Hand-over after the visit to a sporting-goods chain

The chain wants a two-wheeled self-balancing scooter to sell under its own name. The rider stands on a deck and steers by leaning a hand column. They plan 30,000 a year. Their store workshops do the repairs, so battery and drives must change without soldering. The column must come off with one hand tool for the carton and the car boot.

What they need:
- Riders up to 120 kg, with twice the standing load over kerb edges.
- 16 km/h, 700 W of rated drive power, ramps up to 15 degrees, and an hour of mixed riding on a charge.
- Their scooters share one charger: 42 V, 2 A, with a three-pin GX12 plug. That sets a 36 V battery and the socket.
- Mass 13 kg, because customers carry it upstairs.
- At most 620 mm wide, to pass a 700 mm doorway.
- A step no higher than 180 mm, with at least 70 mm of ground clearance when level.
- A hand hold between 0.9 and 1.25 m above the floor. It must stand a push of 200 N in any direction, since people lean on it and let it fall against walls.
- IP54, and use down to -10 °C.
- It must not drive unless somebody stands on it.
- Lamps front and rear, a holder for phones 65 to 75 mm wide, a wireless link to the phone, and warnings that the rider can hear.

Returns worry them most: water in the electrics, and handles that work loose.

Our works and regular suppliers cover what is normal in light vehicles: welding, sheet metal, tube work, machining, forging, casting, extrusion, plastics and rubber moulding, heat treatment, coating, textiles, electronics assembly and packaging. Standard parts come from catalogues.

## Design

**What the ride asks**

With a 120 kg rider and about 14 kg of machine, each wheel carries 134 × 9.81 / 2 = 657 N standing, and twice that over a kerb. On 15 degrees each wheel needs 134 × 9.81 × sin 15° × 0.128 / 2 = 21.8 N m, or 16.9 N m with a 90 kg rider. A 200 N push at the grips, 0.97 m above the steering axis, gives 194 N m about the steering shaft.

**Design decisions**

1. **The deck hangs around the wheel axis.** A 180 mm step and 70 mm of clearance leave 110 mm for everything. A through axle with the 28.5 mm deep chassis on top would put the mats at 128 + 8 + 28.5 + 15.5 = 180 mm, with nothing to spare. Two short axles, each held at one end, let the chassis straddle the axis. The mats then lie at 158 mm, and the battery fits between the wheels.

2. **Small tyres, driven directly.** The tyres are 70/65-6.5, 256 mm across. A 350 mm wheel would need 30 N m on the same slope. Geared motors in the deck would take the battery's room, and their backlash would sit inside a balance loop whose torque keeps reversing. So each wheel holds a gearless 350 W motor rated at 10.5 N m, 22.5 N m at peak. Its stator is 105 mm across and 30 mm long. Three Hall latches read 15 pole pairs, 90 steps a turn. The motors also brake, into the battery. The wheel caps end at the rims' flanges, 89.5 mm from the axis: at 101 mm they would stand about 1 mm from the tyres, and a loaded sidewall could rub.

3. **The axle is the wheel's only support.** It is 16 mm 42CrMo4, bored 8.5 mm for the leads. The clamp's edge is 60.8 mm from the tyre's middle. There, 1.25 kN over a kerb (the wheel's own weight taken off) gives 76 N m; over 305 mm³ that is 249 MPa, against a yield near 750 MPa for hardened and tempered bar. Fatigue at the flat's sharp end still has to be worked out. A flat takes the motor's reaction. An 8 mm steel plate with four M8 screws meets the flat first, then closes 0.08 mm onto milled pads, which limits how far it can bend. A dowel sets the axle's place along its seat.

4. **One casting is beam, tray and heat sink.** A welded frame would need a separate tray and heat sink, and machining after welding. A die-cast A380 chassis forms ribs, bosses and cooling face together, and both axle seats are milled in one set-up, so the wheels stay in line. An 8 mm beam runs from clamp to clamp. I estimate 40 MPa in its middle with 120 kg standing and up to 60 at the clamps. Doubled, that is 120 against a yield near 160 MPa, still to be tested.

5. **The column turns on a shaft under the deck.** The steering takes the rear half of the chassis and the main board the front half. A column at the front would stand before the display. The shaft runs in a 6004 and a 6203 bearing, 55.7 mm apart. A fore-and-aft push loads each with 194 / 0.0557 = 3.5 kN, below their static ratings of about 5 kN. At the shaft's hexagon 194 N m over 580 mm³ is 334 MPa, less than half the steel's yield.

6. **The column must find its middle.** Two plain opposed springs have no force at the centre, so the column would wander. Here each spring is held pressed with 180 N by a tappet on a shoulder screw, 26 mm from the axis. The column leaves the middle only above 0.18 × 26 = 4.7 N m, about 5 N at the grips. Just off the middle a rocker lifts one tappet alone, and at 15 degrees its tip lands on a cast brace. A magnet on the shaft's end faces an encoder, so nothing rubs.

7. **A slim tube carries the push.** The column is 32 × 28 mm 6063-T6 with a 2.5 mm wall, in two lengths over an inner splice. Just above the foot, a sideways push has a lever of 0.95 m along the leaning tube: 200 N × 0.95 m over 1,550 mm³ is 123 MPa, against about 170. A forged 6061-T6 socket fills its foot. Two M6 screws hold the tube there and come out with one 4 mm key.

8. **The deck knows when somebody stands on it.** Under each mat a stiff plate rests on two silicone domes. A pin under each dome drops into a light gate, and after 1.5 mm the plate lands on the shell, so the weight never rests on a sensor. Silicone stays soft at -10 °C.

9. **The battery lies flat.** Twenty 18650 cells give 36 V × 4.4 Ah = 158 Wh in 97 × 268 × 20 mm, apart from the protection board's hump. Two steel straps hang the pack from the chassis against foam pads. The box around it is flame-retardant PC-ABS.

10. **The main ways in for water are sealed.** The box closes on a foam gasket squeezed from 2 to 1.4 mm, with an O-ring at each screw. Lip seals close motors and steering. Motor leads leave through the axles, and lamp leads pass split grommets in the chassis' rim. No cable climbs the column.

11. **Power electronics sit on one board.** It carries two three-phase bridges, cooled through 66 × 20 mm pads against the chassis, and a 40 A fuse. Each motor has an MR30 plug and the pack an XT60I. A radio board with a speaker links the phone and gives the warnings.

**Making, at 30,000 a year**

- Die-cast A380: chassis, rims, motor covers, steering housing, yoke and grip cores. They have draft, and 0.4 mm of stock where bearings or axles sit.
- Injection moulded: shell, fenders, caps, chin, box and lenses. Walls are mostly 2 to 3 mm, and slides are kept to the shell's display slot and the fenders' ribs.
- Turned, hardened and ground 42CrMo4: axles and steering shaft.
- Sintered steel: rocker and tappets, with profiles that press straight.
- Stamped steel: axle clamps and battery straps.
- Extruded aluminium: column tubes, bent, and the splice, sawn.
- Pressed rubber: mats, domes and charge flap. Foam seals are die-cut.
- Bought: stators, magnet rings, tyres, bearings, seals, battery, connectors and screws.

**Assembly and service**

1. Build each wheel on its axle: stator, latches, rotor, cover, cap.
2. On the upturned chassis fit springs, tappets, steering unit, main board and light gates.
3. Turn it over for shell, display, domes, foot plates, mats and fenders.
4. Turn it back, lay the axles on their dowels, tighten the clamps to 22 N m and plug in the motors.
5. Plug in the pack and strap it up, then close the box and add chin and flap.
6. Fit the socket, stand the scooter on its wheels and add the column with its handlebar. Zero the tilt sensor and the steering encoder on a level jig.

For service, ten screws open the underside and four more free the pack's straps. Pack and motors then unplug. The clamp screws go back with fresh sealant.

**Check against the brief**

- 120 kg and kerbs: to be tested; the chassis at its clamps has the least margin.
- 16 km/h: 1,990 degrees a second on a 128 mm radius is 4.45 m/s, 16 km/h. To be tested under load.
- 700 W at 36 V: met, two motors of 350 W.
- 15 degree ramp: met in torque for short climbs with 90 kg. Missed with 120 kg: 21.8 of 22.5 N m leaves almost nothing for balancing. At rated torque the heaviest rider can hold about 7 degrees. Longer stators and magnet rings must add torque; their length and winding have to be worked out, and they cost mass and some of the 70 mm of spare width.
- One hour: to be tested; the pack allows an average of 158 W.
- Charger: met, with a GX12 socket.
- Mass 13 kg: missed, at an estimated 14.2 kg. A magnesium chassis could recover part of it, but the metal is softer and corrodes beside steel: whether it holds at the axle clamps must be checked first. Would the chain accept the rest, and what stronger motors add?
- Width: met, 550 mm over the caps with the column upright.
- Step: met, 158 mm. Clearance: met, 83 mm under the chin.
- Hand hold: met, about 1.04 to 1.13 m.
- 200 N push: to be tested. Tube and shaft hold by calculation, but a slanting push also drives the rocker onto its stop and brings the front bearing close to its static rating. The cast stops, the yoke and the column's joints need the test too.
- Handles working loose: to be tested. The screws carry locking patches, but those of the two foot screws wear each time the column comes off; the test must show how often they can be reused.
- IP54 and -10 °C: to be tested; many screw holes run right through the chassis into the bay, and their threads alone would not seal them, so their screws go in with sealant.
- Rider detection: to be tested. There are two gates under each foot, but the domes' stiffness and the controller's response must be proven.
- Phones: met in width, 55 to 85 mm; the jaws' hold on rough ground is to be tested. Lamps: met, two in front and two at the rear. Radio link: to be tested, since its board lies under the cast chassis and the phone above; if reception is poor, the aerial must move. Warnings: to be tested, since the speaker faces the ground.
- Column off with one tool, drives and battery without soldering: met.

Weak spots that still need a cure: there is no mechanical brake, and a full or freezing pack can't take the motors' braking; and the motor plugs are rated 30 A at peak and would see about 28 A rms at peak torque. Down the 15 degree ramp at 16 km/h up to 134 × 9.81 × sin 15° × 4.45 = 1.5 kW comes back, far more than the chassis can shed. A braking resistor on it must take what the pack can't; its size and place have to be worked out. The controller slows the descent, and ends it before the resistor overheats. Larger three-pole plugs, such as the MR60, must carry the motors' current; they need more room in the bay, which has to be worked out too.

The model that follows has neither the stronger motors nor the resistor nor the larger plugs yet. I hold back its release until motors, plugs and braking are changed and the mass is settled with the chain.

design.py (build123d, millimetres) builds the pieces and their assembly, and ends with product, the parts list, where each made piece names the folder of its shop programs. Its other words: bodies: what moves as one, the first standing still; joins: how the copies of a body hold; joints: a tree, each at 0 in the pose drawn; holds_by: the pair that keeps a setting, or hand, or load; stops: copies that meet at the end of a range; followers: pushed along until they touch; rolls: how it runs on the floor; springs: their two ends; cables: drawn only; order: each copy with the way it comes from, and how far; show: about six seconds of the product at work; along: threaded on before the wire is fixed; bends: pressed aside as the other moves; carries: the load of its use; yearly: how many are made in a year; spec: the ratings, loads, sizes and flows of such a product; drives: what moves each axis; tools: tool points with their payload; balances: it walks, flies, swims or balances. Part 1 of 4:

FILE: design.py
"""Self-balancing scooter: a rigid deck between two 350 W hub motors, steered by leaning a long hand column."""
import functools
import math
from bisect import bisect
from itertools import accumulate

from build123d import *


# x runs forward, y to the left. Deck pieces have their origin in the middle of the wheel axis,
# wheel pieces in the middle of the tyre with z pointing outboard and y down.
TYRE_R, HALF_TRACK = 128, 238
DRAFT = 2

# Wheel. Profiles are (radius, z) or (radius, z, corner radius).
TYRE_OUTSIDE = [(TYRE_R, 0), (126.9, 12), (123.3, 23), (116.5, 31), (104, 34.4), (95, 32.3)]
TYRE_INSIDE = [(122, 0), (121, 11), (118, 20), (112.5, 27), (104, 30), (95, 27.5)]
TREAD_PITCHES, TREAD_DEEP, TREAD_WIDE, TREAD_RING = 30, 1.6, 2, 13
TREAD_SWEEP = [(-20, 3), (-3, 14), (7, 31)]  # one curved groove: (round the tyre, across it)
BEAD_R, BEAD_Z, FLANGE_R, RIM_WALL, WELL_R = 82.5, 28, 89.5, 3, 78  # 6.5 inch rim
DRUM_R, DRUM_FACE, RIM_FLOOR, RIM_FACE = 60, -19, 24.5, 28
STATOR_R, STACK, SLOTS, COIL_Z, COIL_R, STATOR_HUB = 52.5, 30, 27, 21.5, (34, 49), (-5, 9)
MAGNETS, MAGNET_T, AIR_GAP = 30, 3, 0.5
B6202, B6203, B6004 = (15, 35, 11), (17, 40, 12), (20, 42, 12)  # bore, outside, width
OUTER_BEARING_Z, INNER_BEARING_Z, SEAL_Z, SEAL = 13, -38, -45.5, (16, 30, 7)
AXLE_D, AXLE_BAR, AXLE_END, AXLE_BORE, AXLE_FLAT, FLAT_END, STATOR_SEAT = 16, 22, -104, 8.5, 6, -56, 20
LEAD_SLOT, SLOT_WIDE, SLOT_FLOOR, BORE_END = (-24.5, -6.5), 8.4, 2, -22
SLEEVE_Z, SLEEVE_WALL, COLLAR_R = (AXLE_END - 2, -30), 0.5, AXLE_BAR / 2 - 0.25
KEY, KEY_Z, KEY_FLOOR, KEY_ROOF = (6, 6, 14), 2.5, STATOR_SEAT / 2 - 3.5, STATOR_SEAT / 2 + 2.8  # DIN 6885 A and its keyways
COVER_SCREW_R, COVER_SCREWS, COVER_T = 67, 6, 3
CAP_R, CAP_Z, DISC_R, CAP_SCREW_R, CAP_SCREWS, CAP_WALL = FLANGE_R, 37, 42.5, 23.5, 3, 2.5  # the cap ends at the rim's flange, clear of the sidewall
VALVE_R, VALVE_ANGLE, VALVE_AIR_Z = 70.5, 30, -6
HALL_R, BOARD_T, GLUE_GAP = (23, 54), 1.6, 0.03
LATCH, LATCH_Z, LATCH_R = (4.1, 1.5, 3), -14, STATOR_R - 0.9  # a flat TO-92 case: wide, thick, high
LATCH_STEP = 3 * 360 / SLOTS  # three slots are 600 electrical degrees, so the latches lie 120 apart
SLIP = 0.01  # on the radius of the axle's bearing seats, g6: the inner rings stand still under the load, and slide on
CAP_LIPS, LIP_WIDE, BEAD_HIGH = 3, 9, 1.85  # they hold the centre disc
STOCK = 0.4  # on the machined faces of castings
COARSE_HOLE = 4.8  # ISO 273 coarse, for the M4 screws that lie far apart in shell and box
SEAT_TIGHT = 0.01  # on the radius of a bearing's seat, N7

# Chassis
CHASSIS_TOP, PLATE, SPLIT, RIB_Z, RIB_T, CHASSIS_WALL = 14.5, 3, -14, -10, 4.5, 5
CHASSIS_REAR, CHASSIS_FRONT, CHASSIS_NOSE, CHASSIS_END, LEAN = -96, 84.5, 105, 182, 1.2
CEILING = CHASSIS_TOP - PLATE
CLAMP_X, CLAMP_Y, CLAMP_T, CLAMP_GAP, CLAMP_EDGE = 16, (142.5, 164.5), 8, 0.3, 12.7
CLAMP_PINCH = 0.08  # the clamp meets the axle's flat first; its screws, at 22 N m, draw it this much further, onto four milled pads
BEAM_T, ARM_T, RIB_DRAFT, RAMP_Y, LONG_RIB_Y = 8, 6, 1.5, (112, 128), 79  # beam and arms lie on the lines of the clamp bolts
GUSSET_X = 28
BRACE_T, BRACE_Y = 7, 41.5  # from the rear wall to the beam, on both sides of the steering housing
DOWEL, DOWEL_Y, DOWEL_Z = (4, 8), 141, 4.8  # it sets the axle's place along its seat and keeps it there
SLOT_SEAL = (4, 1.1, 14.6)  # thick, oversize, high
both = lambda *spots: [(x, side * y) for x, y in spots for side in (1, -1)]
CLAMP_BOLTS = both(*[(way * CLAMP_X, y) for way in (1, -1) for y in CLAMP_Y])
HOUSING_BOLTS, HOUSING_SEAT = both((-86, 30), (-41, 31)), -8
CHASSIS_WELLS = [(6.6, CLAMP_GAP - AXLE_FLAT, both(*[(way * (CLAMP_X - 1.5), sum(CLAMP_Y) / 2) for way in (1, -1)])), (5, HOUSING_SEAT, both((-88.5, 38.5)))]  # they core the heavy places: across, from z, where
BOX_SCREWS, CHIN_SCREWS = both((84, 59), (-86.5, 70), (75, 167), (-86.5, 167)), both((96, 14))
MAIN_X, MAIN_SIZE, MAIN_Z = 34, (90, 144), 7.5
MAIN_SCREWS = both((-6, 67), (74, 67), (34, 20))
HEAT_PAD_AT, HEAT_PAD = both((34, 52)), (66, 20, 1.5)
DISPLAY_WAY, DISPLAY_HOLE = (84, 12), 12  # the display lead's plug passes it
LAMP_WIRE, LAMP_NOTCH, NOTCH_Z, TAIL_LAMP_Y, HEADLAMP_WAY_Y = 2, 5, -11.5, 88, 24  # the lamp leads are laid into notches in the chassis' rim
FENDER_SCREW_X, FENDER_SCREW_Z = (-58, -29, 29, 58), 7
SOCKET_Z, SOCKET_X = -2, 100.1  # charge socket
# Where the leads meet the main board, (x, y) on the left and mirrored on the right
PHASE_PLUG, HALL_PLUG, TOE_PLUG, HEEL_PLUG, HEADLAMP_PLUG, TAIL_LAMP_PLUG = (34, 67), (10, 67.5), (74, 54), (-6, 54), (74, 41), (-6, 41)
BATTERY_PLUG, PACK_PLUG, STEERING_PLUG, RADIO_PLUG, DISPLAY_PLUG, CHARGE_PLUG = (-3, -22), (-6, -6), (-6, 8), (-6, 25), (74, 26), (68, 6)
WIRE_HOLE, WIRE_PITCH, INLET_HOLE, INLET_PITCH = 2.15, 7.8, 3, 8.8  # for the soldered leads of motors and battery
# Plugs in the power leads: wide, long when mated, high; and the middle of their undersides
MR30, XT60 = (14, 24, 5.5), (15.5, 32, 8)
MR30_AT, XT60_AT, PLUG_PAD_T = (4.5, 99, -7.5), (38, 39), 1.5
BEAM_LINKS = both((CLAMP_X, LONG_RIB_Y), (CLAMP_X, MR30_AT[1] - MR30[1] / 4))  # from beam to arm, over the motor leads; the outer ones carry the motors' sockets
LOOP_X, LOOP_R = 0, 14  # the loop in the battery's lead
# Where the leads leave the small boards, in each board's own place
HALL_LEAD, GATE_LEAD, SENSOR_LEAD, LAMP_LEAD, DISPLAY_LEAD, BUTTON_LEAD = (0, -27), (6, 0), (12.5, 3.5), (0, 3.2), (-13, 0), (15, 0)
RADIO_LEAD, SPEAKER_LEAD, HEADLAMP_LEAD = (6, -12), (-6, 13), (0, 0)

# Deck shell
DECK_TOP, WELL_Z, SHELL_WALL = 18.5, 17, 2.5
DECK_FRONT, DECK_REAR, DECK_LOW, DECK_SPAN = (115, 100.5), (-111.5, -100.5), -26, 200  # in the middle and at the span
SKIRT = [(0, -18.5), (62, -18.5), (110, -12.5), (152, -3.5), (DECK_SPAN, 3)]  # lower edge: (y, z)
DECK_ENDS = [(64, 181.8), (86, 184), (102, 187.5), (125, 187.5)]  # where it meets a fender: (x, y)
# Hump, level by level: z, rear, front, half width
HUMP = [(15.5, -101, 111.5, 54), (20, -98, 111, 50), (24, -94, 110, 42), (30, -88, 108.5, 35), (40, -78, 105, 32), (62, -58, 96, 29.5),
        (92, -34, 84, 24.5), (112, -16, 76, 19.5), (124, -4, 68, 16), (132, 8, 58, 13), (137, 21, 44, 9)]
HUMP_ROOM = [(10, -102, 108.5, 51), (17, -96, 108, 48), (21.5, -92, 107.5, 39.5), (29, -85.5, 106, 32.4), (40, -74.5, 102, 29.4), (62, -54.5, 93, 27),
             (92, -30.5, 81, 22), (111, -13.5, 73.5, 17.2), (122.5, -2, 66, 13.8), (130, 9.5, 56.5, 10.8), (134.5, 22, 43, 7)]
FACET_AT, FACET_LEAN, FACET_R, FACET_LONG = (75, 108), 22, 43, 96  # the flat ridge under the panel strip
STRIP_WIDE, STRIP_T, STRIP_TAIL, STRIP_SLOT, BUTTON_X = 23, 2, 6, (32, 111, 18), -8  # slot: from z, to z, width
DISPLAY_X, DISPLAY_SIZE, DISPLAY_PITCH, DISPLAY_Z = -47.5, (60, 16), 50, -4.7
FLAP_WIDE = 21
CHIN = [(-18.7, 114.3, 68), (-28, 112.5, 67), (-37, 107.5, 63.5), (-42.5, 101, 58.5), (-45, 94, 53)]  # z, front, half width
CHIN_MID, CHIN_WALL, HEADLAMP = 70, 2, (23, 58, -35)  # window: from y, to y, lower edge
TAIL_LAMP = [(31, -23), (62, -23.5), (110, -17.5), (152, -6.5)]  # lower edge: (y, z)
LAMP_SIZE, LAMP_PITCH, FRONT_LAMP_AT = (30, 10), 22, (92, 41, -26)
REAR_LAMP_AT, REAR_LAMP_TILT = (-101.3, TAIL_LAMP_Y, -15.2), 7  # its LEDs lie behind the middle of the pane
FENDER = [(66, 0), (87, 2.4), (105, 6.8), (122, 15), (134.5, 29.5), (139.5, 52), (138, 69), (133.5, 82)]  # radius, outboard of the chassis
FENDER_EDGE = [(4, -13), (22, 22), (50, 56), (67, 86), (75, 114), (79, 140)]  # outboard of the chassis, z
FENDER_WALL, FENDER_RIB_X, FENDER_RIB = 3, (-51, -36, 36, 51), (2, 15)  # thick, outboard of the chassis

# Mats and rider switches
MAT_Y, MAT_TOP, MAT_T, MAT_SKIRT, FOOT_TRAVEL = 118, 30, 4, 3, 1.5
MAT_PLAN = [(93, 61, 11), (-93, 61, 11), (-98, -65, 17), (-42, -53, 150), (42, -53, 150), (98, -65, 17)]
MAT_GRID, MAT_GROOVE, MAT_PATCH = (10, 9), 2.4, (-60, -17)  # pitch; the smooth patch lies ahead and inboard of this corner
FOOT_POSTS, MAT_STUDS, DOMES = both((62, 34), (-62, 34)), both((22, 40), (-22, 40)), [(44, 0), (-44, 0)]
FOOT_T, POST_TOP, POST_D, DOME_HOLE, DOME_DIMPLE = 2.5, 20.5, 8, 18, 2.5
GATE_Z, GATE_SIZE, GATE_PITCH = -2, (20, 42), 34
FOOT_LOW, FOOT_TOP = WELL_Z + FOOT_TRAVEL, MAT_TOP - MAT_T
on_deck = lambda spots: both(*[(x, MAT_Y + y) for x, y in spots])
GATE_SCREWS = on_deck([(x, y + way * GATE_PITCH / 2) for x, y in DOMES for way in (1, -1)])

# Underside
GASKET_T, GASKET_GAP, BOX_LOW, BOX_WALL = 2, 1.4, -42.5, 2.5
BOX_TOP = SPLIT - GASKET_GAP
SCREW_RING, RING_SEAT = (4, 1), (6.4, 0.75)  # an O-ring seals each screw hole of the box, squeezed by 25 %
# The box's side as (y, z), outside and inside: over the axle clamps, and at its front and rear, where the axle covers have risen
BOX_SIDE = [[(148.5, BOX_LOW + 2.5, 4), (149.5, -27), (153, -27), (154, -35.5, 1), (168, -30, 30), (185, -16)],
            [(148.5, BOX_LOW + 2.5, 4), (149.5, -24.5), (153, -24.5), (154, -27.5, 1), (168, -22.8, 30), (185, -16)]]
BOX_SIDE_ROOM = [[(146, BOX_LOW + 5, 1.5), (147.1, -24.5), (155.3, -24.5), (156.2, -32), (166.8, -27.7, 27), (181.5, -15.8)],
                 [(146, BOX_LOW + 5, 1.5), (147.1, -22), (155.3, -22), (156.2, -24.1), (166.8, -20.6, 27), (181.5, -15.6)]]
BOX_SIDE_X = (25, 100)
BATTERY_X, BATTERY_Z, BATTERY = 25.5, -37.8, (97, 268, 20)  # twenty 18650 cells lie flat, five by four at 19 between insulating sheets
PROTECTION_AT, PROTECTION = (51, -41), (42, 62, 7)  # the pack's own board, under its wrap
STRAP_Y, STRAP_WIDE, STRAP_T, STRAP_SEAT, STRAP_SCREW, STRAP_END = 46, 14, 1.2, -10, 58.5, 64.5  # the last two: from the middle of the pack
STRAP_HALF, STRAP_HIGH = BATTERY[0] / 2 + 0.3, STRAP_SEAT - BATTERY_Z
STRAP_SCREWS = both(*[(BATTERY_X + way * STRAP_SCREW, STRAP_Y) for way in (1, -1)])
FOAM, FOAM_AT = (12, 50, 6), [(at, turn) for *spot, turn in ((-CLAMP_X, 83, 0), (46, LONG_RIB_Y, 90)) for at in both(spot)]  # squeezed by a third
SPEAKER_AT, SPEAKER_D = (-58, 108), 40
RADIO_AT, RADIO_SIZE, RADIO_HOLES = (-53, 67, -35), (48, 34), [(-8, -13), (20, -13)]  # on the floor of the box, clear of metal
RADIO_POSTS = [(RADIO_AT[0] + x, RADIO_AT[1] + y) for x, y in RADIO_HOLES]

# Steering: the shaft lies along x at the height of the split
STEER_RANGE, HOUSING_R, HOUSING_X, FLANGE_LOW = 15, 25, (-107, -34), -3.5
WINDOW_X, BRIDGE_Y, BRIDGE_R = (-80, -48), 15.5, 20.5  # between the bearings only a bridge is left, over the rocker
TAPE_X, TAPE, HOUSING_NOTCH = -95.7, (4, 2), 2 * (HOUSING_R + 1.3)  # foam tape round the housing, squeezed by 35 %
REAR_BEARING_X, FRONT_BEARING_X, CIRCLIP = -102.7, -47, (44.5, 1.75, 1.85)
STEER_SEAL, STEER_SEAL_X = (24, 37, 7), -89
FRONT_JOURNAL, REAR_JOURNAL = (size[0] + 0.012 for size in (B6203, B6004))  # m5
SHAFT_X, SHAFT_BAR, SHAFT_HEX, ROCKER_HEX, CROSS_BOLT_X = (-140, -35), 25, 17, (21.6, 19), -127  # over the corners, across the flats
ROCKER_X, ROCKER_HUB, LOBE_R, LOBE_SLOPES = (-67, -51), 15.5, 8, (3, 17)
STOP_Y, HEX_PLAY = (37.5, 46), 0.08  # the rocker's tips; across the flats of both hexagons
# Each spring is held pressed by a tappet that hangs on a shoulder screw, so the column leaves the middle only above 4.7 N m; 11.5 N m at full lean
SPRING_X, SPRING_Y, TAPPET_Z, TAPPET_LIFT = sum(ROCKER_X) / 2, 26, -7.5, 0.1  # the rocker just lifts both tappets, and so has no play
SHOULDER_SCREW, TAPPET_T, TAPPET_D = (5, 10, 9, 4), 2.5, 12.4  # shoulder and head, across and long
TAPPET_TRAVEL = SHOULDER_SCREW[1] - TAPPET_T
TAPPET_HIGH = TAPPET_TRAVEL + SHOULDER_SCREW[3] + TAPPET_T + 0.2
GUIDE_Z = SPLIT + TAPPET_Z - TAPPET_LIFT + TAPPET_HIGH + TAPPET_TRAVEL  # the end of the boss that takes the screw
STEER_SPRING = (19, 2.8, CEILING - SPLIT - TAPPET_Z - TAPPET_T)  # outside, wire, fitted length
MAGNET, HOLDER_STEM, HOLDER_HEAD = (2, 6, 3), (6, 5), (9, 6)  # the holder keeps the magnet 3 mm from the steel
SENSOR_X, SENSOR_POSTS, SENSOR_SIZE = -26, [(25, 0), (-25, 0)], (58, -6, 9)
COLUMN, COLUMN_WALL = (32, 28, 12), 2.5  # deep, wide, corner radius
COLUMN_FOOT, COLUMN_LEAN = (-105, 53), 39  # from the steering axis
LOWER_RUN, UPPER_RUN = (55, -18.5, 750, 72), (414, 9.5, 500, 94)  # straight, bend, its radius, straight
FOOT_SPIGOT, YOKE_SPIGOT, FOOT_SCREWS = 50, 44, (12, 36)
SPLICE_HALF, SPLICE_BORE, JOINT_SCREWS, JOINT_ANGLE = 70, 13, (14, 32), 39
SPLICE_PLAY, SPIGOT_PLAY = 0.4, 0.2  # across the column's bore: the splice goes in as extruded, the spigots are milled
SUNK_HEAD, JOINT_SINK = 6.72, 7.3  # the joint screws lie flush with the column
HUB_R, HUB_X = 15.5, (-141, -113)
NECK = [((-141, -2), (-113, -2)), ((-141, 18), (-113, 18)), ((-140, 33), (-112.5, 31)), ((-134, 43), (-109, 37)), ((-126, 52.5), (-101, 39.5))]  # rear and front edge
NOSE_X, NOSE_WALL = (-144.5, -113), 2.2
NOSE_OUTLINE = [(29, -25.5, 17), (32, 2, 16), (22, 15, 4), (-22, 15, 4), (-32, 2, 16), (-29, -25.5, 17)]  # (y, z) from the steering axis

# Handlebar, from the top of the column. Yoke rows: y, lower, upper, front
YOKE = [(0, 15, 40.5, 23), (30, 15.5, 40.5, 20.5), (55, 17.5, 41.5, 15.5), (74, 20, 43, 12.5), (88, 22, 44, 12.3), (94, 25, 42, 10), (97.5, 30, 37.5, 3)]
YOKE_REAR, YOKE_WALL, YOKE_PAD, YOKE_SEAT = -7, 3, 14, 5.5
YOKE_SCREWS, GRIP_SCREWS, GRIP_SCREW_Z, STUD_X = (-20, -36), (73, 89), 34, 3
GRIP_RING = (10, 2)  # round each grip screw a ring on the yoke enters the core
YOKE_TRUSS = [(3.5, 39), (14, 15), (27, 40), (40, 16), (53, 41), (65, 19)]
GRIP_AT, GRIP_RISE, GRIP_TOE = (-44, 186, 16), 29, 37
GRIP_OUTSIDE = [(13, 3), (24, 21), (73, 30), (132, 29), (188, 25), (211, 11), (203, -18), (165, -43), (122, -62), (88, -45), (45, -31), (16, -17)]
GRIP_WINDOW = [(72, -4), (76, 2), (100, 5), (135, 5), (170, 4), (180, -2), (174, -9), (152, -21), (127, -27), (104, -19), (86, -14), (75, -9)]
GRIP_MID, GRIP_HALF = (3.5, -12, -7), (17.5, 15, 17)  # at the tail, the middle and the nose
# The grip's core, at its underside
CORE_OUTSIDE = [(52, 15, 8), (82, 19.5, 20), (140, 19, 20), (193, 12.5, 11), (191, -17, 11), (154, -40.5, 20), (118, -63.5, 4), (106, -61), (92, -38.8), (52, -24, 8)]
CORE_INSIDE = [(59, 8.5, 3), (83, 12.3, 14), (139, 11.8, 14), (186, 6, 4), (184.5, -13, 4), (150, -34, 14), (133, -41, 6), (110, -29.5, 14), (90, -28.5, 20), (59, -18, 4)]
CORE_POCKET = [(88, -24, 1), (104, -36.5, 8), (117, -54, 2), (138, -40, 1), (125, -25, 1)]  # over the screws
CORE_WELLS = [(22.5, 81), (21.5, 97)]  # they core the boss beside the screws, from the top of the column
CORE_Z, CORE_NOSE, GRIP_THREAD = (-23, -4), 104.5, 13.2  # a flat at the nose, ahead of the column's top, takes the gate

# Phone clamp, from the middle of its ball
BALL_D, BALL_Z, NUT_Z = 15, 13, (-5, 9)
COLLET_D, COLLET_PITCH, COLLET_END, NUT_THREAD = 20, 1.5, 2.2, (1.3, 6.9)  # both threads are cut, not moulded
CRADLE, CRADLE_Z, CRADLE_WALL = (30, 48), (10, 18), 2
TONGUE = 18  # half the length of the rib that locates the lid for welding
JAW_GAP, JAW_TRAVEL, JAW_LOW, JAW_TOP, JAW_LANE = 55, 15, CRADLE_Z[0] + CRADLE_WALL + 0.2, 34, 6.3
JAW_SPRING, JAW_SPRING_Y = (4.6, 0.6, 32.5), -17.5  # outside, wire, fitted length

SIDE, FRONT = Plane.XZ, Plane.YZ  # sketches in (x, z) and (y, z); they extrude along -y and +x


# ---------------------------------------------------------------- ways of drawing
def outline(*corners):
    """A flat face through (u, v) or (u, v, corner radius)."""
    with BuildSketch() as flat:
        with BuildLine():
            Polyline(*[c[:2] for c in corners], close=True)
        make_face()
        for u, v, r in (c for c in corners if len(c) > 2):
            fillet(flat.vertices().sort_by_distance((u, v, 0))[0], r)
    return flat.face()


def rounded(long, wide, r, at=(0, 0)):
    return outline(*[(at[0] + u * long / 2, at[1] + v * wide / 2, r) for u, v in ((1, 1), (-1, 1), (-1, -1), (1, -1))])


def inset(face, by):
    return Face(face.outer_wire().offset_2d(-by)) if by else face


def drafted(face, start, end, draft=DRAFT, on=Plane.XY):
    """The face drawn from height start, where it has its size, to end, narrowing by draft."""
    solid = Solid.extrude(Pos(0, 0, start) * face, (0, 0, end - start))
    if draft:
        solid = solid.draft([side for side in solid.faces() if abs(side.normal_at().Z) < 0.5], Plane((0, 0, start), z_dir=(0, 0, end - start)), draft)
    return on.location * solid


def prism(face, start, end, on=Plane.XY):
    return drafted(face, start, end, 0, on)


def peg(d, start, end, at=(0, 0), draft=DRAFT, on=Plane.XY):
    """A boss or cored hole, d across at start, narrowing by draft toward end."""
    base, high = Plane(on.from_local_coords((*at, start)), on.x_dir, on.z_dir * math.copysign(1, end - start)), abs(end - start)
    return Solid.make_cone(d / 2, d / 2 - high * math.tan(math.radians(draft)), high, base) if draft else Solid.make_cylinder(d / 2, high, base)


def rod(d, start, end, at=(0, 0), on=Plane.XY):
    return peg(d, start, end, at, 0, on)


def rib(a, b, thick, start, end, draft=DRAFT, on=Plane.XY):
    along = (Vector(*b) - Vector(*a)).normalized()
    across = Vector(-along.Y, along.X) * thick / 2
    return drafted(outline(*[tuple(p)[:2] for p in (Vector(*a) - across, Vector(*b) - across, Vector(*b) + across, Vector(*a) + across)]), start, end, draft, on)


def block(x, y, z):
    return Solid.make_box(x[1] - x[0], y[1] - y[0], z[1] - z[0], Plane((x[0], y[0], z[0])))


def turned(*corners):
    return Solid.revolve(SIDE * outline(*corners), 360, Axis.Z)


def polar(r, count, first=0):
    return [(r * math.cos(a := math.radians(first + 360 * k / count)), r * math.sin(a)) for k in range(count)]


def mirrored(points):
    """A half profile (u, v) and its image in u = 0, from -u to +u."""
    return [(-p[0], *p[1:]) for p in points[::-1] if p[0]] + list(points)


def tapped(d, deep, at):
    """A blind tapped hole below the plane at: the thread at its major diameter, then the tap drill with its point."""
    pitch = {3: 0.5, 4: 0.7, 5: 0.8, 6: 1, 8: 1.25}[d]
    r, floor = round(d - pitch + 0.01, 1) / 2, -deep - 2 * pitch
    return at.location * turned((0, 1), (d / 2, 1), (d / 2, -deep), (r, -deep), (r, floor), (0, floor - 0.6 * r))


def under(x, y, z):
    return Plane((x, y, z), (1, 0, 0), (0, 0, -1))


def down(x, y, z):
    return under(x, y, z).location


def facing(way, x, y=0, z=0):
    """A place whose z points forward (way 1) or to the rear (-1), with its y up."""
    return Plane((x, y, z), (0, way, 0), (way, 0, 0)).location


def even(rows, count):
    """Rows at even steps, on curves that pass through the given ones and never overshoot them."""
    steps = [math.dist(a, b) for a, b in zip(rows, rows[1:])]
    rates = [[(v - u) / h for u, v in zip(a, b)] for a, b, h in zip(rows, rows[1:], steps)]
    slopes = [rates[0], *([2 * p * q / (p + q) if p * q > 0 else 0 for p, q in zip(a, b)] for a, b in zip(rates, rates[1:])), rates[-1]]
    out = []
    for i in range(count):
        s, k = i * sum(steps) / (count - 1), 0
        while k < len(steps) - 1 and s > steps[k]:
            s, k = s - steps[k], k + 1
        t, h = s / steps[k], steps[k]
        out.append([(1 + 2 * t) * (1 - t) ** 2 * a + t * (1 - t) ** 2 * h * p + t * t * (3 - 2 * t) * b + t * t * (t - 1) * h * q for a, b, p, q in zip(rows[k], rows[k + 1], slopes[k], slopes[k + 1])])
    return out


def arch(a, b, rise, full, draft=0):
    """Half an oval from a to b that stands out by the vector rise. full: 2 is an ellipse, 4 nearly square."""
    a, b, rise = Vector(a), Vector(b), Vector(rise)
    half = (a - b) / 2
    lean = half.normalized() * min(math.tan(math.radians(draft)) * rise.length, 0.6 * half.length)
    turns = [k * math.pi / 400 for k in range(401)]
    highs = [math.sin(t) ** (2 / full) if 0 < k < 400 else 0 for k, t in enumerate(turns)]
    fine = [b + half + (half - lean * h) * math.copysign(abs(math.cos(t)) ** (2 / full), math.cos(t)) + rise * h for t, h in zip(turns, highs)]
    run = [0, *accumulate((q - p).length for p, q in zip(fine, fine[1:]))]
    spots = [(bisect(run, s := run[-1] * k / 16) - 1, s) for k in range(1, 16)]
    points = [a, *(fine[i] + (fine[i + 1] - fine[i]) * ((s - run[i]) / (run[i + 1] - run[i])) for i, s in spots), b]
    return Edge.make_spline(points, [(way * rise - lean).normalized() * (run[-1] / 16) for way in (1, -1)], parameters=list(range(17)), scale=False)


def oval(a, b, rise, full, draft=0):
    return Wire([arch(a, b, rise, full, draft), arch(b, a, -Vector(rise), full, draft)])


def half_oval(a, b, rise, full, draft=0):
    return Wire([arch(a, b, rise, full, draft), Edge.make_line(b, a)])


# ---------------------------------------------------------------- standard parts
def screw(d, long, head, high, top, drive):
    with BuildPart() as bolt:
        shoulder = (head / 2, 0.9 * high) if top > 0.8 * head else (head / 2, 0.3 * high)
        add(turned((0, -long), (0.39 * d, -long), (d / 2, 0.12 * d - long), (d / 2, 0), (head / 2, 0), shoulder, ((head + top) / 4 + 0.04 * (head - top), 0.22 * shoulder[1] + 0.7 * high + 0.09 * high * (top > 0.8 * head)), (top / 2, high), (0, high)))
        with BuildSketch(Plane.XY.offset(high)):
            if drive:
                RegularPolygon(drive / 2, 6, major_radius=False)
            else:
                Rectangle(0.5 * head, 0.12 * head)
                Rectangle(0.12 * head, 0.5 * head)
        extrude(amount=-0.55 * high, mode=Mode.SUBTRACT)
    return bolt.part


def make_cap_screw(d, long):  # ISO 4762
    head, key = {4: (7, 3), 6: (10, 5), 8: (13, 6)}[d]
    return screw(d, long, head, d, 0.9 * head, key)


def make_button_screw(d, long):  # ISO 7380
    head, key = {4: (7.6, 2.5), 5: (9.5, 3), 6: (10.5, 4)}[d]
    return screw(d, long, head, 0.55 * d, 0.8 * d, key)


def make_pan_screw(d, long):  # ISO 7045, and the tapping screw of 2.2
    head, high = {2.2: (4.2, 1.8), 3: (5.6, 2.4), 4: (8, 3.1)}[d]
    return screw(d, long, head, high, 0.6 * head, 0)


def make_countersunk_screw():  # ISO 10642 M3 x 10
    with BuildPart() as bolt:
        add(turned((0, -10), (1.2, -10), (1.5, -9.7), (1.5, -1.86), (SUNK_HEAD / 2, 0), (0, 0)))
        with BuildSketch():
            RegularPolygon(1, 6, major_radius=False)
        extrude(amount=-1.1, mode=Mode.SUBTRACT)
    return bolt.part


def make_washer_screw():  # M4 x 16 button head with a captive washer 12 x 1
    with BuildPart() as bolt:
        add(Pos(0, 0, 1) * make_button_screw(4, 16))
        add(rod(12, 0, 1))
    return bolt.part


def make_shoulder_screw():  # 5 x 10, M4; z = 0 is the end of the shoulder
    d, long, head, high = SHOULDER_SCREW
    with BuildPart() as bolt:
        add(turned((0, -8), (1.6, -8), (2, -7.6), (2, -2), (1.5, -2), (1.5, 0), (d / 2, 0), (d / 2, long), (head / 2, long), (head / 2, long + high - 0.4), (head / 2 - 0.4, long + high), (0, long + high)))
        with BuildSketch(Plane.XY.offset(long + high)):
            RegularPolygon(1.25, 6, major_radius=False)
        extrude(amount=-2, mode=Mode.SUBTRACT)
    return bolt.part


def make_dowel():  # ISO 2338
    with BuildPart() as dowel:
        add(rod(DOWEL[0], 0, DOWEL[1]))
        chamfer(dowel.edges().filter_by(GeomType.CIRCLE), 0.4)
    return dowel.part


def make_nut(across, d, high):
    with BuildPart() as nut:
        with BuildSketch():
            RegularPolygon(across / 2, 6, major_radius=False)
            Circle(d / 2, mode=Mode.SUBTRACT)
        extrude(amount=high)
    return nut.part


def make_ring(bore, outside, wide):
    with BuildPart() as ring:
        with BuildSketch():
            Circle(outside / 2)
            if bore:
                Circle(bore / 2, mode=Mode.SUBTRACT)
        extrude(amount=wide)
        chamfer(ring.edges().filter_by(GeomType.CIRCLE), 0.2)
    return ring.part


def make_inner_ring(size):
    return make_ring(size[0], size[0] + 0.32 * (size[1] - size[0]), size[2])


def make_outer_ring(size):
    return make_ring(size[0] + 0.32 * (size[1] - size[0]) + 0.4, size[1], size[2])


def make_o_ring(bore, cord):
    with BuildPart() as ring:
        Torus((bore + cord) / 2, cord / 2)
    return ring.part


def make_spring(outside, wire, long):
    with BuildPart() as spring:
        with BuildSketch():
            Circle(outside / 2)
            Circle(outside / 2 - wire, mode=Mode.SUBTRACT)
        extrude(amount=long)
    return spring.part


def make_shaft_seal(size):
    r, w = size[0] / 2, size[2]
    h = size[1] / 2 - r
    case = [(0.93, 0), (1, 0.1), (1, 0.9), (0.93, 1), (0.76, 1), (0.72, 0.95), (0.72, 0.28)]
    lip = [(0.3, 0.28), (0.25, 0.42), (0.3, 0.56), (0.4, 0.66), (0.36, 0.88), (0.3, 0.95), (0.23, 0.95), (0, 0.72), (0.205, 0.28), (0.22, 0)]
    with BuildPart() as seal:
        add(turned(*[(r + a * h, b * w) for a, b in case], *[(r + a * w, b * w) for a, b in lip]))
    return seal.part


def make_parallel_key():  # DIN 6885 A
    with BuildPart() as key:
        with BuildSketch():
            SlotOverall(KEY[2], KEY[0])
        extrude(amount=KEY[1])
        chamfer(key.faces().filter_by(Plane.XY).edges(), 0.3)
    return key.part


def make_plug_half(size, plug):
    """Half of a keyed power plug. They meet at y = 0, and the plug's nose enters the socket toward -y."""
    wide, long, high = size
    section = outline((-wide / 2, 0), (wide / 2 - high / 3, 0), (wide / 2, high / 3), (wide / 2, 2 * high / 3), (wide / 2 - high / 3, high), (-wide / 2, high))
    with BuildPart() as half:
        add(prism(section, 0, -long / 2 if plug else long / 2, SIDE))
        add(prism(inset(section, 0.8), 0, long / 4, SIDE), mode=Mode.ADD if plug else Mode.SUBTRACT)
    return half.part


def make_circlip():  # DIN 472 42 x 1.75
    with BuildPart() as ring:
        with BuildSketch():
            Circle(CIRCLIP[0] / 2)
            with Locations((0, -0.8)):
                Circle(CIRCLIP[0] / 2 - 3.3, mode=Mode.SUBTRACT)
            with Locations(*[(side * 6, -18.6) for side in (1, -1)]):
                Circle(2.6)
                Circle(1.25, mode=Mode.SUBTRACT)
            Rectangle(7.1, CIRCLIP[0], align=(Align.CENTER, Align.MAX), mode=Mode.SUBTRACT)
        extrude(amount=CIRCLIP[1])
    return ring.part


# ---------------------------------------------------------------- wheel and hub motor
def tyre_section(points, bead):
    curve = [(r, -z) for r, z in points[:0:-1]] + points
    ends = [(FLANGE_R + 0.3, bead), (BEAD_R, bead)]
    with BuildSketch(SIDE) as section:
        with BuildLine():
            Spline((ends[0][0], -bead), *curve, ends[0])
            Polyline(*ends, (BEAD_R, -bead), (ends[0][0], -bead))
        make_face()
    return Solid.revolve(section.sketch.face(), 360, Axis.Z)


def make_tyre():
    carcass = tyre_section([(r - TREAD_DEEP * (z < 30), z - TREAD_DEEP * (z >= 30)) for r, z in TYRE_OUTSIDE], BEAD_Z - 2)
    with BuildSketch(FRONT) as sweep:
        SlotArc(Edge.make_three_point_arc(*TREAD_SWEEP), TREAD_WIDE)
    groove = Solid.extrude(Pos(TYRE_R - 20, 0, 0) * sweep.sketch.face(), (25, 0, 0)) - carcass
    with BuildPart() as tyre:
        add(tyre_section(TYRE_OUTSIDE, BEAD_Z))
        add(tyre_section(TYRE_INSIDE, BEAD_Z - 6), mode=Mode.SUBTRACT)
        for side in (1, -1):
            add(turned(*[(r, side * (TREAD_RING + z)) for r, z in ((125.6, -0.6), (130, -0.6), (130, 0.6), (125.4, 0.6))]), mode=Mode.SUBTRACT)
        with PolarLocations(0, TREAD_PITCHES):
            add([groove, Rot(0, 0, 180 / TREAD_PITCHES) * groove.mirror(Plane.XY)], mode=Mode.SUBTRACT)
    return tyre.part


def rim_bores(stock=0):
    """What the lathe cuts, from the cover's face inward: the seat of the magnet ring and that of the outer bearing."""
    r, lean = B6202[1] / 2 - SEAT_TIGHT - stock, 1.5 * stock
    return [(DRUM_R - stock, DRUM_FACE - stock), (DRUM_R - stock - lean, STACK / 2 - stock)], [(r, OUTER_BEARING_Z - 1), (r - lean, OUTER_BEARING_Z + B6202[2] - stock)]


def make_rim(cast=False):
    stock = STOCK * cast
    (mouth, seat), (lip, floor) = rim_bores(stock)
    face, barrel = mouth[1], [(WELL_R, 9), (BEAD_R, 15), (BEAD_R, BEAD_Z), (FLANGE_R, BEAD_Z + 0.3), (FLANGE_R - 0.2, BEAD_Z + RIM_WALL, 1), (BEAD_R - 2.6, BEAD_Z + RIM_WALL, 2), (BEAD_R - 3.2, 16.5, 2), (WELL_R - 2.8, 10.5, 2), (WELL_R - 3.2, 1.8, 1.5)]
    drum = [(DRUM_R + 4.4, 1.8, 1.5), (DRUM_R + 2.6, 17.5), (DRUM_R + 0.2, RIM_FACE, 4), (0, RIM_FACE), (0, RIM_FACE - 3), (13, RIM_FACE - 3), (13.2, floor[1]), floor]
    hub = [*([lip] if cast else [(lip[0], lip[1] + 0.5), (lip[0] + 0.5, lip[1])]), (21, lip[1]), (21.7, RIM_FLOOR, 1.5), (DRUM_R - 3.5, RIM_FLOOR, 2), (DRUM_R - 2.5, seat[1]), seat]
    hub += [*([mouth] if cast else [(mouth[0], face + 0.5), (mouth[0] + 0.5, face)]), (DRUM_R + 3.6, face), (DRUM_R + 4.4, -1.8, 1.5)]
    with BuildPart() as rim:
        add(turned(*barrel, *drum, *hub, *[(p[0], -p[1], *p[2:]) for p in barrel[::-1]]))
        bosses = [peg(9.6, 0, face, at) for at in polar(COVER_SCREW_R - 0.4, COVER_SCREWS)] + [peg(8.8, RIM_FLOOR + 1, OUTER_BEARING_Z, at) for at in polar(CAP_SCREW_R - 0.6, CAP_SCREWS)]
        add(bosses + [peg(15.4, 0, face, polar(VALVE_R, 1, VALVE_ANGLE)[0]), Rot(0, 0, VALVE_ANGLE) * rib((DRUM_R + 1, 0), (VALVE_R, 0), 12, 0, face)])
        add([rib(a, b, 3, 0, 14) for a, b in zip(polar(DRUM_R + 1.5, 12, 15), polar(WELL_R - 0.5, 12, 15))])
        if cast:
            add(peg(6.4, face, face + 14.5, polar(VALVE_R, 1, VALVE_ANGLE)[0]), mode=Mode.SUBTRACT)
        else:
            add([tapped(4, 9, under(*at, face)) for at in polar(COVER_SCREW_R, COVER_SCREWS)], mode=Mode.SUBTRACT)
            add([tapped(4, 9, Plane((*at, RIM_FACE))) for at in polar(CAP_SCREW_R, CAP_SCREWS)], mode=Mode.SUBTRACT)
            add(tapped(8, 12, under(*polar(VALVE_R, 1, VALVE_ANGLE)[0], face)), mode=Mode.SUBTRACT)
            add(Rot(0, 0, VALVE_ANGLE) * rod(3, VALVE_R, BEAD_R, (0, VALVE_AIR_Z), FRONT), mode=Mode.SUBTRACT)  # air way from the valve into the tyre
    return rim.part


def make_motor_cover(cast=False):
    stock = STOCK * cast
    seat, seal, face, back, top = B6203[1] / 2 - SEAT_TIGHT - stock, SEAL[1] / 2 - stock, DRUM_FACE + stock, DRUM_FACE - COVER_T, INNER_BEARING_Z + B6203[2] + 0.5
    lean, spigot = 1.5 * stock, DRUM_R - 0.03 + stock
    inside = [(10.5, SEAL_Z - 1.8), (10.7, SEAL_Z + stock), (seal - lean, SEAL_Z + stock), *([(seal, INNER_BEARING_Z + stock)] if cast else [(seal, INNER_BEARING_Z - 0.5), (seal + 0.5, INNER_BEARING_Z)]), (seat - lean, INNER_BEARING_Z + stock)]
    inside += [*([(seat, top)] if cast else [(seat, top - 0.5), (seat + 0.5, top)]), (23.3, top), (23.5, -28, 1), (53, -27.5, 3), (56.3, -23, 3), (56.8, DRUM_FACE + 3)]
    inside += [*([(spigot, DRUM_FACE + 3)] if cast else [(spigot - 0.5, DRUM_FACE + 3), (spigot, DRUM_FACE + 2.5)]), (spigot + lean / 3, face)]
    outside = [(DRUM_R + 3.8, face), (DRUM_R + 3.6, back), (59.5, back, 1), (58.5, -26, 3), (54.5, -30.3, 4), (40, -30.6), (38.5, -31.6), (24.4, -31.8, 2), (23.6, -41, 2), (18.7, -41.4, 1), (18.3, SEAL_Z - 1.8, 1.5)]
    with BuildPart() as cover:
        add(turned(*inside, *outside))
        add([peg(10.4, face, back, at) for at in polar(COVER_SCREW_R, COVER_SCREWS)])
        add([peg(4.5, face, back, at, -DRAFT) for at in polar(COVER_SCREW_R, COVER_SCREWS)], mode=Mode.SUBTRACT)
    return cover.part


def axle_profile():
    """From the outboard end to the clamped end."""
    top, a, b, c, d = OUTER_BEARING_Z + B6202[2] + 0.3, B6202[0] / 2 - SLIP, STATOR_SEAT / 2 + 0.02, B6203[0] / 2 - SLIP, AXLE_D / 2
    shoulder, collar = INNER_BEARING_Z + B6203[2], COLLAR_R
    return [(a - 0.6, top), (a, top - 0.6), (a, OUTER_BEARING_Z), (b - 0.6, OUTER_BEARING_Z), (b, OUTER_BEARING_Z - 0.6), (b, STATOR_HUB[0]), (collar, STATOR_HUB[0]),
            (collar, shoulder), (c, shoulder), (c, INNER_BEARING_Z), (d, INNER_BEARING_Z - 1), (d, AXLE_END + 1), (d - 0.6, AXLE_END)]


def lead_slot(more, start, end):
    """The slot through which the leads come up, between two distances above the axis."""
    with BuildSketch() as slot:
        with Locations((0, sum(LEAD_SLOT) / 2)):
            SlotOverall(LEAD_SLOT[1] - LEAD_SLOT[0] + 2 * more, SLOT_WIDE + 2 * more, rotation=90)
    return prism(slot.face(), start, end, SIDE)


def make_axle():
    profile = axle_profile()
    with BuildPart() as axle:
        add(turned((0, profile[0][1]), *profile, (AXLE_BORE / 2, AXLE_END), (AXLE_BORE / 2, BORE_END), (0, BORE_END + 0.3 * AXLE_BORE)))
        add(block((-AXLE_D, AXLE_D), (AXLE_FLAT, AXLE_D), (AXLE_END - 1, FLAT_END)), mode=Mode.SUBTRACT)
        add([lead_slot(0, -SLOT_FLOOR, AXLE_BAR), rod(DOWEL[0] + 0.2, 0, AXLE_D, (0, DOWEL_Y - HALF_TRACK), SIDE)], mode=Mode.SUBTRACT)
        with BuildSketch(SIDE.offset(-KEY_FLOOR)):
            with Locations((0, KEY_Z)):
                SlotOverall(KEY[2], KEY[0], rotation=90)
        extrude(amount=-AXLE_BAR, mode=Mode.SUBTRACT)
    return axle.part


def make_slot_grommet():
    with BuildPart() as grommet:
        add([lead_slot(0, AXLE_BORE / 2, COLLAR_R), lead_slot(1, COLLAR_R, COLLAR_R + 1)])
        add(lead_slot(-0.6, 0, AXLE_BAR), mode=Mode.SUBTRACT)
    return grommet.part


def make_lead_sleeve():
    with BuildPart() as sleeve:
        add(rod(AXLE_BORE, *SLEEVE_Z))
        add(rod(AXLE_BORE - 2 * SLEEVE_WALL, *SLEEVE_Z), mode=Mode.SUBTRACT)
    return sleeve.part


def latch_places():
    """In the mouths of three slots, with y toward the axle. The middle one lies opposite the key."""
    return [Rot(0, 0, k * LATCH_STEP) * Pos(0, -LATCH_R, LATCH_Z) for k in (-1, 0, 1)]


@functools.cache
def make_stator():
    with BuildPart() as stator:
        with BuildSketch():
            Circle(STATOR_R)
            Circle(STATOR_R - 2.5, mode=Mode.SUBTRACT)
            with PolarLocations(STATOR_R - 1, SLOTS, -90):
                Rectangle(5, 2, mode=Mode.SUBTRACT)
            with PolarLocations(41.5, SLOTS, 90):
                Rectangle(19, 4.6)
            Circle(COIL_R[0] - 0.5)
            Circle(28, mode=Mode.SUBTRACT)
        extrude(amount=STACK / 2, both=True)
        add([rod(57, 0, 4), rod(32, *STATOR_HUB)])
        add([rod(STATOR_SEAT, -STACK, STACK), block((-KEY[0] / 2, KEY[0] / 2), (0, KEY_ROOF), STATOR_HUB), *[rod(9, -1, 5, at) for at in polar(22, 6)]], mode=Mode.SUBTRACT)
        wide, thick, high = LATCH
        add([place * block((-wide / 2 - 0.05, wide / 2 + 0.05), (-thick, thick / 2 + GLUE_GAP), (-2, high)) for place in latch_places()], mode=Mode.SUBTRACT)
    return stator.part


def make_winding():
    with BuildPart() as coil:
        with BuildSketch(FRONT.offset(COIL_R[0])):
            RectangleRounded(8.3, 2 * COIL_Z, 3)
        with BuildSketch(FRONT.offset(COIL_R[1])):
            RectangleRounded(10.4, 2 * COIL_Z, 3)
        loft()
        add(block((0, STATOR_R), (-2.3, 2.3), (-STACK / 2, STACK / 2)), mode=Mode.SUBTRACT)
    with BuildPart() as winding:
        with PolarLocations(0, SLOTS, 90):
            add(coil.part)
    return winding.part


def make_magnet_ring():
    with BuildPart() as ring:
        with BuildSketch():
            Circle(DRUM_R - GLUE_GAP)
            Circle(STATOR_R + AIR_GAP, mode=Mode.SUBTRACT)
            with PolarLocations(STATOR_R + AIR_GAP, MAGNETS):
                Rectangle(2 * MAGNET_T, 0.55, mode=Mode.SUBTRACT)
        extrude(amount=STACK / 2, both=True)
    return ring.part


def make_hall_latch():
    wide, thick, high = LATCH
    with BuildPart() as latch:
        add(prism(outline(*mirrored([(wide / 2, thick / 2), (wide / 2, 0), (wide / 2 - 0.7, -thick / 2)])), 0, high))
        with GridLocations(1.27, 0, 3, 1):
            add(block((-0.2, 0.2), (-0.2, 0.2), (-COIL_Z - LATCH_Z, 0)))
    return latch.part


def make_hall_board():
    """It lies on the coil ends, over the slot in the axle, and hangs on the legs of the three latches."""
    inner, outer = HALL_R
    with BuildPart() as board:
        with BuildSketch():
            Circle(outer)
            add(outline(*mirrored([(14, -inner), (42, -33), (42, -outer - 1)])), mode=Mode.INTERSECT)
        extrude(amount=BOARD_T)
    return board.part


def make_valve():  # short screw-in tubeless valve, Schrader 8V1 stem; its cap and sealing ring are drawn as one with it
    with BuildPart() as valve:
        add(turned((0, 17), (4.5, 17, 1), (4.5, 8), (3.8, 8), (3.8, 0), (4, 0), (4, -8), (1.5, -8), (1.5, 12), (0, 12)))
        add(make_nut(10, 7, 3.5))
    return valve.part


def lip_windows():
    """Under each lip the floor is open, so that the core can form the lip's underside."""
    window = drafted(rounded(2.5, LIP_WIDE + 1.6, 0.5, (DISC_R - 0.3, 0)), RIM_FACE, RIM_FACE + CAP_WALL + BEAD_HIGH + 0.1, 3)
    return [Rot(0, 0, 360 * k / CAP_LIPS) * window for k in range(CAP_LIPS)]


def make_wheel_cap():
    floor, r = RIM_FACE + CAP_WALL, DISC_R + 0.2
    front = [(0, floor), (r + 0.4, floor), (r + 0.5, CAP_Z - 1.3, 0.5), (70, CAP_Z, 200), (CAP_R - 0.1, CAP_Z, 1), (CAP_R, CAP_Z - 2.2)]
    back = [(78.4, CAP_Z - 2.3), (78.2, RIM_FACE), (77, RIM_FACE), (76.8, CAP_Z - 2.35), (70, CAP_Z - 2.4), (r + 2.8, CAP_Z - 3.6, 1), (r + 2.5, RIM_FACE, 1), (0, RIM_FACE)]
    catch = floor + BEAD_HIGH + 0.1
    lip = turned((r - 0.1, catch), (r + 0.8, catch), (r + 0.8, catch + 2.6), (r + 0.5, catch + 2.6), (r - 0.07, catch + 0.8)) & drafted(rounded(10, LIP_WIDE, 1, (r, 0)), catch, CAP_Z)
    with BuildPart() as cap:
        add(turned(*front, *back))
        with PolarLocations(0, CAP_LIPS):
            add(lip)
        add([rod(4.5, RIM_FACE, floor, at) for at in polar(CAP_SCREW_R, CAP_SCREWS)] + lip_windows(), mode=Mode.SUBTRACT)
    return cap.part


def make_centre_disc():
    floor, r = RIM_FACE + CAP_WALL, DISC_R
    bead = [(r + 0.04, floor + BEAD_HIGH), (r + 0.47, floor + BEAD_HIGH), (r + 0.5, floor + 1.25), (r - 0.2, floor)]  # snaps into the cap
    with BuildPart() as disc:
        add(turned((0, CAP_Z), (r / 2, CAP_Z, 650), (r - 0.08, CAP_Z - 1.2), *bead, (r - 1.6, floor), (r - 1.8, CAP_Z - 3), (r / 2, CAP_Z - 1.9, 650), (0, CAP_Z - 1.9)))
    return disc.part


# ---------------------------------------------------------------- chassis and underside
def chassis_plan(z=CHASSIS_TOP, nose=True):
    """The outside of the chassis wall at height z."""
    end = CHASSIS_END + CHASSIS_TOP * math.tan(math.radians(LEAN))
    half = [(CHASSIS_NOSE, 44, 14), (CHASSIS_FRONT, 74, 20)][:2 * nose] + [(CHASSIS_FRONT, end, 10), (CHASSIS_REAR, end, 10)]
    return inset(outline(*half, *[(x, -y, r) for x, y, r in half[::-1]]), (CHASSIS_TOP - z) * math.tan(math.radians(LEAN)))


def on_end_wall(x, side):
    """A fender screw's place on the chassis' end wall, which leans by its draft."""
    return Rot(0, 0, 90 - 90 * side) * Pos(0, CHASSIS_END, 0) * Rot(-LEAN, 0, 0) * Pos(x, 0, FENDER_SCREW_Z) * Rot(-90, 0, 0)


def beam_and_arms(root):
    """The beam carries the rider from clamp to clamp, and an arm helps it at each end. All rise on a ramp to clear the clamps."""
    end, clamp = CLAMP_Y[0], CLAMP_GAP - AXLE_FLAT
    side_view = prism(outline(*mirrored([(RAMP_Y[0], SPLIT, 20), (RAMP_Y[1], clamp, 12), (end + 1, clamp), (end + 1, CHASSIS_TOP)])), -40, 40, FRONT)
    lines = [((-CLAMP_X, -end), (-CLAMP_X, end), BEAM_T), *[((CLAMP_X, side * (LONG_RIB_Y - 5)), (CLAMP_X, side * end), ARM_T) for side in (1, -1)]]
    return [rib(*line, root, SPLIT - 1, RIB_DRAFT) & side_view for line in lines]


def gusset(root, side):
    """It runs behind the beam's ramp, from the long rib to the inner clamp bolt, and takes a share of the moment there."""
    x, bend = GUSSET_X, CLAMP_Y[0] - 16
    corners = [(x + 3, LONG_RIB_Y - 1), (x + 3, bend + 3, 20), (CLAMP_X + 5, CLAMP_Y[0] + 6), (CLAMP_X + 1, CLAMP_Y[0] + 1), (x - 3, bend + 1, 14), (x - 3, LONG_RIB_Y - 1)]
    return drafted(outline(*[(-u, side * v, *r) for u, v, *r in corners]), root, CLAMP_GAP - AXLE_FLAT, RIB_DRAFT)


def long_ribs(root, side):
    """The brace leads the column's load into beam and rear wall, and is the steering's stop. The battery's pads bear on the front rib."""
    rear, front = CHASSIS_REAR + 2, CHASSIS_FRONT - 2
    lines = [(rear, -CLAMP_X, BRACE_Y, BRACE_T, HOUSING_SEAT), (rear, -CLAMP_X, LONG_RIB_Y, RIB_T, RIB_Z), (CLAMP_X - 1, front, LONG_RIB_Y, ARM_T, SPLIT)]
    return [rib((a, side * y), (b, side * y), thick, root, low, RIB_DRAFT) for a, b, y, thick, low in lines]

def lamp_notches():
    """Where the lamp leads cross the rim: the middle of each notch's arch on the outside of the wall, with z outward and y up."""
    lean = (CHASSIS_TOP - NOTCH_Z) * math.tan(math.radians(LEAN))
    return [facing(way, x - way * lean, side * y, NOTCH_Z) for way, x, y in ((1, CHASSIS_NOSE, HEADLAMP_WAY_Y), (-1, CHASSIS_REAR, TAIL_LAMP_Y)) for side in (1, -1)]


def notch_outline(more=0):
    r, low = LAMP_NOTCH / 2 + more, SPLIT - NOTCH_Z
    with BuildSketch() as arched:
        Circle(r)
        Polygon((-r, 0), (-r - 0.2, low), (r + 0.2, low), (r, 0), align=None)
        with Locations((0, low)):
            Rectangle(4 * r, 2 * r, align=(Align.CENTER, Align.MAX), mode=Mode.SUBTRACT)
    return arched.face()


def axle_seat(d, side):
    with BuildSketch() as seat:
        Circle(d / 2)
        Polygon((-d / 2, 0), (-AXLE_D / 2, -16), (AXLE_D / 2, -16), (d / 2, 0), align=None)
    return prism(seat.face(), -side * (HALF_TRACK + AXLE_END - 7), -side * (CHASSIS_END + 2), SIDE)


def axle_block():
    """In plan. It runs out into beam and arm in a bay with rounded corners, in which the leads leave the axle."""
    start, end, x = HALF_TRACK + AXLE_END + 2, CHASSIS_END - 2, CLAMP_X - 1
    return outline(*mirrored([(10.9, start, 4), (x - 2, start - 32), (x, start - 32), (x, CLAMP_Y[0]), (x - 3, CLAMP_Y[1]), (x - 3, end)]))


def top_pockets():
    """They core the shoulders of the axle seats and the crossings of the beam."""
    shoulders = [drafted(rounded(6, 36, 2.5, at), CHASSIS_TOP, CHASSIS_TOP - 2.5, 10) for way in (1, -1) for at in both((way * 8.3, sum(CLAMP_Y) / 2 - 2))]
    return shoulders + [peg(4.2, CHASSIS_TOP, CHASSIS_TOP - 12, (-x, y)) for x, y in BEAM_LINKS]


def make_chassis(cast=False):
    root, clamp, end, pad = CEILING + 1, CLAMP_GAP - AXLE_FLAT, CHASSIS_END - 2, MAIN_Z + HEAT_PAD[2] - 0.3
    posts, guides, land = on_deck(FOOT_POSTS), both((SPRING_X, SPRING_Y)), CLAMP_PINCH - AXLE_FLAT - STOCK * cast
    with BuildPart() as chassis:
        add(drafted(chassis_plan(), CHASSIS_TOP, SPLIT, LEAN))
        add(drafted(inset(chassis_plan(SPLIT), CHASSIS_WALL - 1.4), SPLIT, CEILING), mode=Mode.SUBTRACT)
        fillet(chassis.faces().filter_by(Plane.XY).sort_by(Axis.Z)[1].edges(), 1.5)
        add(beam_and_arms(root) + long_ribs(root, 1) + long_ribs(root, -1))
        add([rib((-x, y), (x, y), BEAM_T, root, MR30_AT[2] + MR30[2], RIB_DRAFT) for x, y in BEAM_LINKS])
        add([Rot(0, 0, turn) * drafted(axle_block(), root, clamp) for turn in (0, 180)])
        add([peg(15, root, land, at) for at in CLAMP_BOLTS] + [peg(12, root, HOUSING_SEAT, at) for at in HOUSING_BOLTS])
        add([rib((x, y), (x, math.copysign(CLAMP_Y[1], y)), 13.6, root, clamp) for x, y in CLAMP_BOLTS if abs(y) == CLAMP_Y[0]] + [gusset(root, side) for side in (1, -1)])
        add([rib((x, y), (x, math.copysign(BRACE_Y, y)), 8.5, root, HOUSING_SEAT) for x, y in HOUSING_BOLTS])
        add([rib((x - 4.5, y - math.copysign(5.5, y)), (x - 4.5, math.copysign(BRACE_Y, y)), 7, root, HOUSING_SEAT) for x, y in HOUSING_BOLTS[:2]])  # to the rear wall
        add([peg(8.8, root, BOX_TOP, at, LEAN) for at in BOX_SCREWS + CHIN_SCREWS] + [peg(8.6, root, 2, at) for at in posts] + [peg(8.6, root, STRAP_SEAT, at, LEAN) for at in STRAP_SCREWS])
        add([rib(at, (wall, at[1]), 7.7, root, SPLIT + 0.5, LEAN) for at in BOX_SCREWS + CHIN_SCREWS for wall in (CHASSIS_REAR + 2, CHASSIS_FRONT - 2, CHASSIS_NOSE - 2) if 0 < (wall - at[0]) / at[0] < 0.11])
        add([rib((x, y), (x + 5.5, y * 1.064), 7.7, root, SPLIT + 0.5, LEAN) for x, y in BOX_SCREWS[:2]])  # to the slanting wall of the nose
        add([peg(7.4, root, GATE_Z, at) for at in GATE_SCREWS] + [peg(7, root, MAIN_Z, at) for at in MAIN_SCREWS] + [peg(TAPPET_D, root, GUIDE_Z, at) for at in guides])
        add([drafted(rounded(*HEAT_PAD[:2], 3, at), root, pad, 5) for at in HEAT_PAD_AT])
        add([rib((x, y), (x, y * (end - 10) / end), 7.6, root, FENDER_SCREW_Z - 5) for x, y in both(*[(x, end) for x in FENDER_SCREW_X])])
        add([peg(DOME_HOLE - 0.5, CEILING, CHASSIS_TOP, at, -3) for at in on_deck(DOMES)] + [peg(DISPLAY_HOLE, CEILING, CHASSIS_TOP, DISPLAY_WAY, -3)], mode=Mode.SUBTRACT)
        add([peg(d, z, CEILING - 1.5, at) for d, z, spots in CHASSIS_WELLS for at in spots] + top_pockets(), mode=Mode.SUBTRACT)
        add(rod(HOUSING_NOTCH, CHASSIS_REAR - 2, CHASSIS_REAR + 6, (0, SPLIT), FRONT), mode=Mode.SUBTRACT)
        add([place * prism(notch_outline(), -5, 1) for place in lamp_notches()], mode=Mode.SUBTRACT)
        add([axle_seat(AXLE_D - 2 * STOCK if cast else AXLE_D, side) for side in (1, -1)], mode=Mode.SUBTRACT)
        if cast:
            add([peg(6.6, land, clamp + 18.5, at) for at in CLAMP_BOLTS] + [peg(4.8, HOUSING_SEAT, HOUSING_SEAT + 17.5, at) for at in HOUSING_BOLTS], mode=Mode.SUBTRACT)
            add([peg(3.1, GUIDE_Z, GUIDE_Z + 9, at) for at in guides], mode=Mode.SUBTRACT)
        else:
            add([rod(d, -20, 20, at) for d, spots in ((8, CLAMP_BOLTS), (4, posts), (3, MAIN_SCREWS)) for at in spots], mode=Mode.SUBTRACT)
            for d, deep, z, spots in ((6, 16, HOUSING_SEAT, HOUSING_BOLTS), (3, 8, GATE_Z, GATE_SCREWS), (4, 13, BOX_TOP, BOX_SCREWS + CHIN_SCREWS), (4, 13, STRAP_SEAT, STRAP_SCREWS), (4, 10, GUIDE_Z, guides)):
                add([tapped(d, deep, under(*at, z)) for at in spots], mode=Mode.SUBTRACT)
            add([rod(DOWEL[0], 0, DOWEL_Z + DOWEL[1], at) for at in both((0, DOWEL_Y))], mode=Mode.SUBTRACT)
            add([on_end_wall(x, side) * rod(4, 1, -15) for x in FENDER_SCREW_X for side in (1, -1)], mode=Mode.SUBTRACT)
            add(rod(12, CHASSIS_NOSE - 7, CHASSIS_NOSE + 1, (0, SOCKET_Z), FRONT), mode=Mode.SUBTRACT)  # M12 x 1 for the GX12 socket
    return chassis.part


def clamp_outline():
    """y = 0 is the middle of the four bolts."""
    x, y = CLAMP_X + CLAMP_EDGE, (CLAMP_Y[1] - CLAMP_Y[0]) / 2 + CLAMP_EDGE
    return [(u * x, v * y, 8) for u, v in ((1, -1), (1, 1), (-1, 1), (-1, -1))]


def make_slot_seal():
    """It fills the slot under the axle. Drawn free: axle, slot and gasket squeeze it. Its y is the deck's z."""
    thick, more, high = SLOT_SEAL
    with BuildSketch() as axle:
        Circle(AXLE_D / 2 - more)
        Rectangle(AXLE_D, 2 * (AXLE_FLAT - more), mode=Mode.INTERSECT)
    with BuildPart() as seal:
        with BuildSketch():
            Rectangle(AXLE_D + 2 * more, high, align=(Align.CENTER, Align.MAX))
            add(axle.sketch, mode=Mode.SUBTRACT)
        extrude(amount=thick)
    return seal.part


def make_axle_clamp():
    with BuildPart() as clamp:
        extrude(outline(*clamp_outline()), CLAMP_T)
        with GridLocations(2 * CLAMP_X, CLAMP_Y[1] - CLAMP_Y[0], 2, 2):
            Hole(4.5)
    return clamp.part
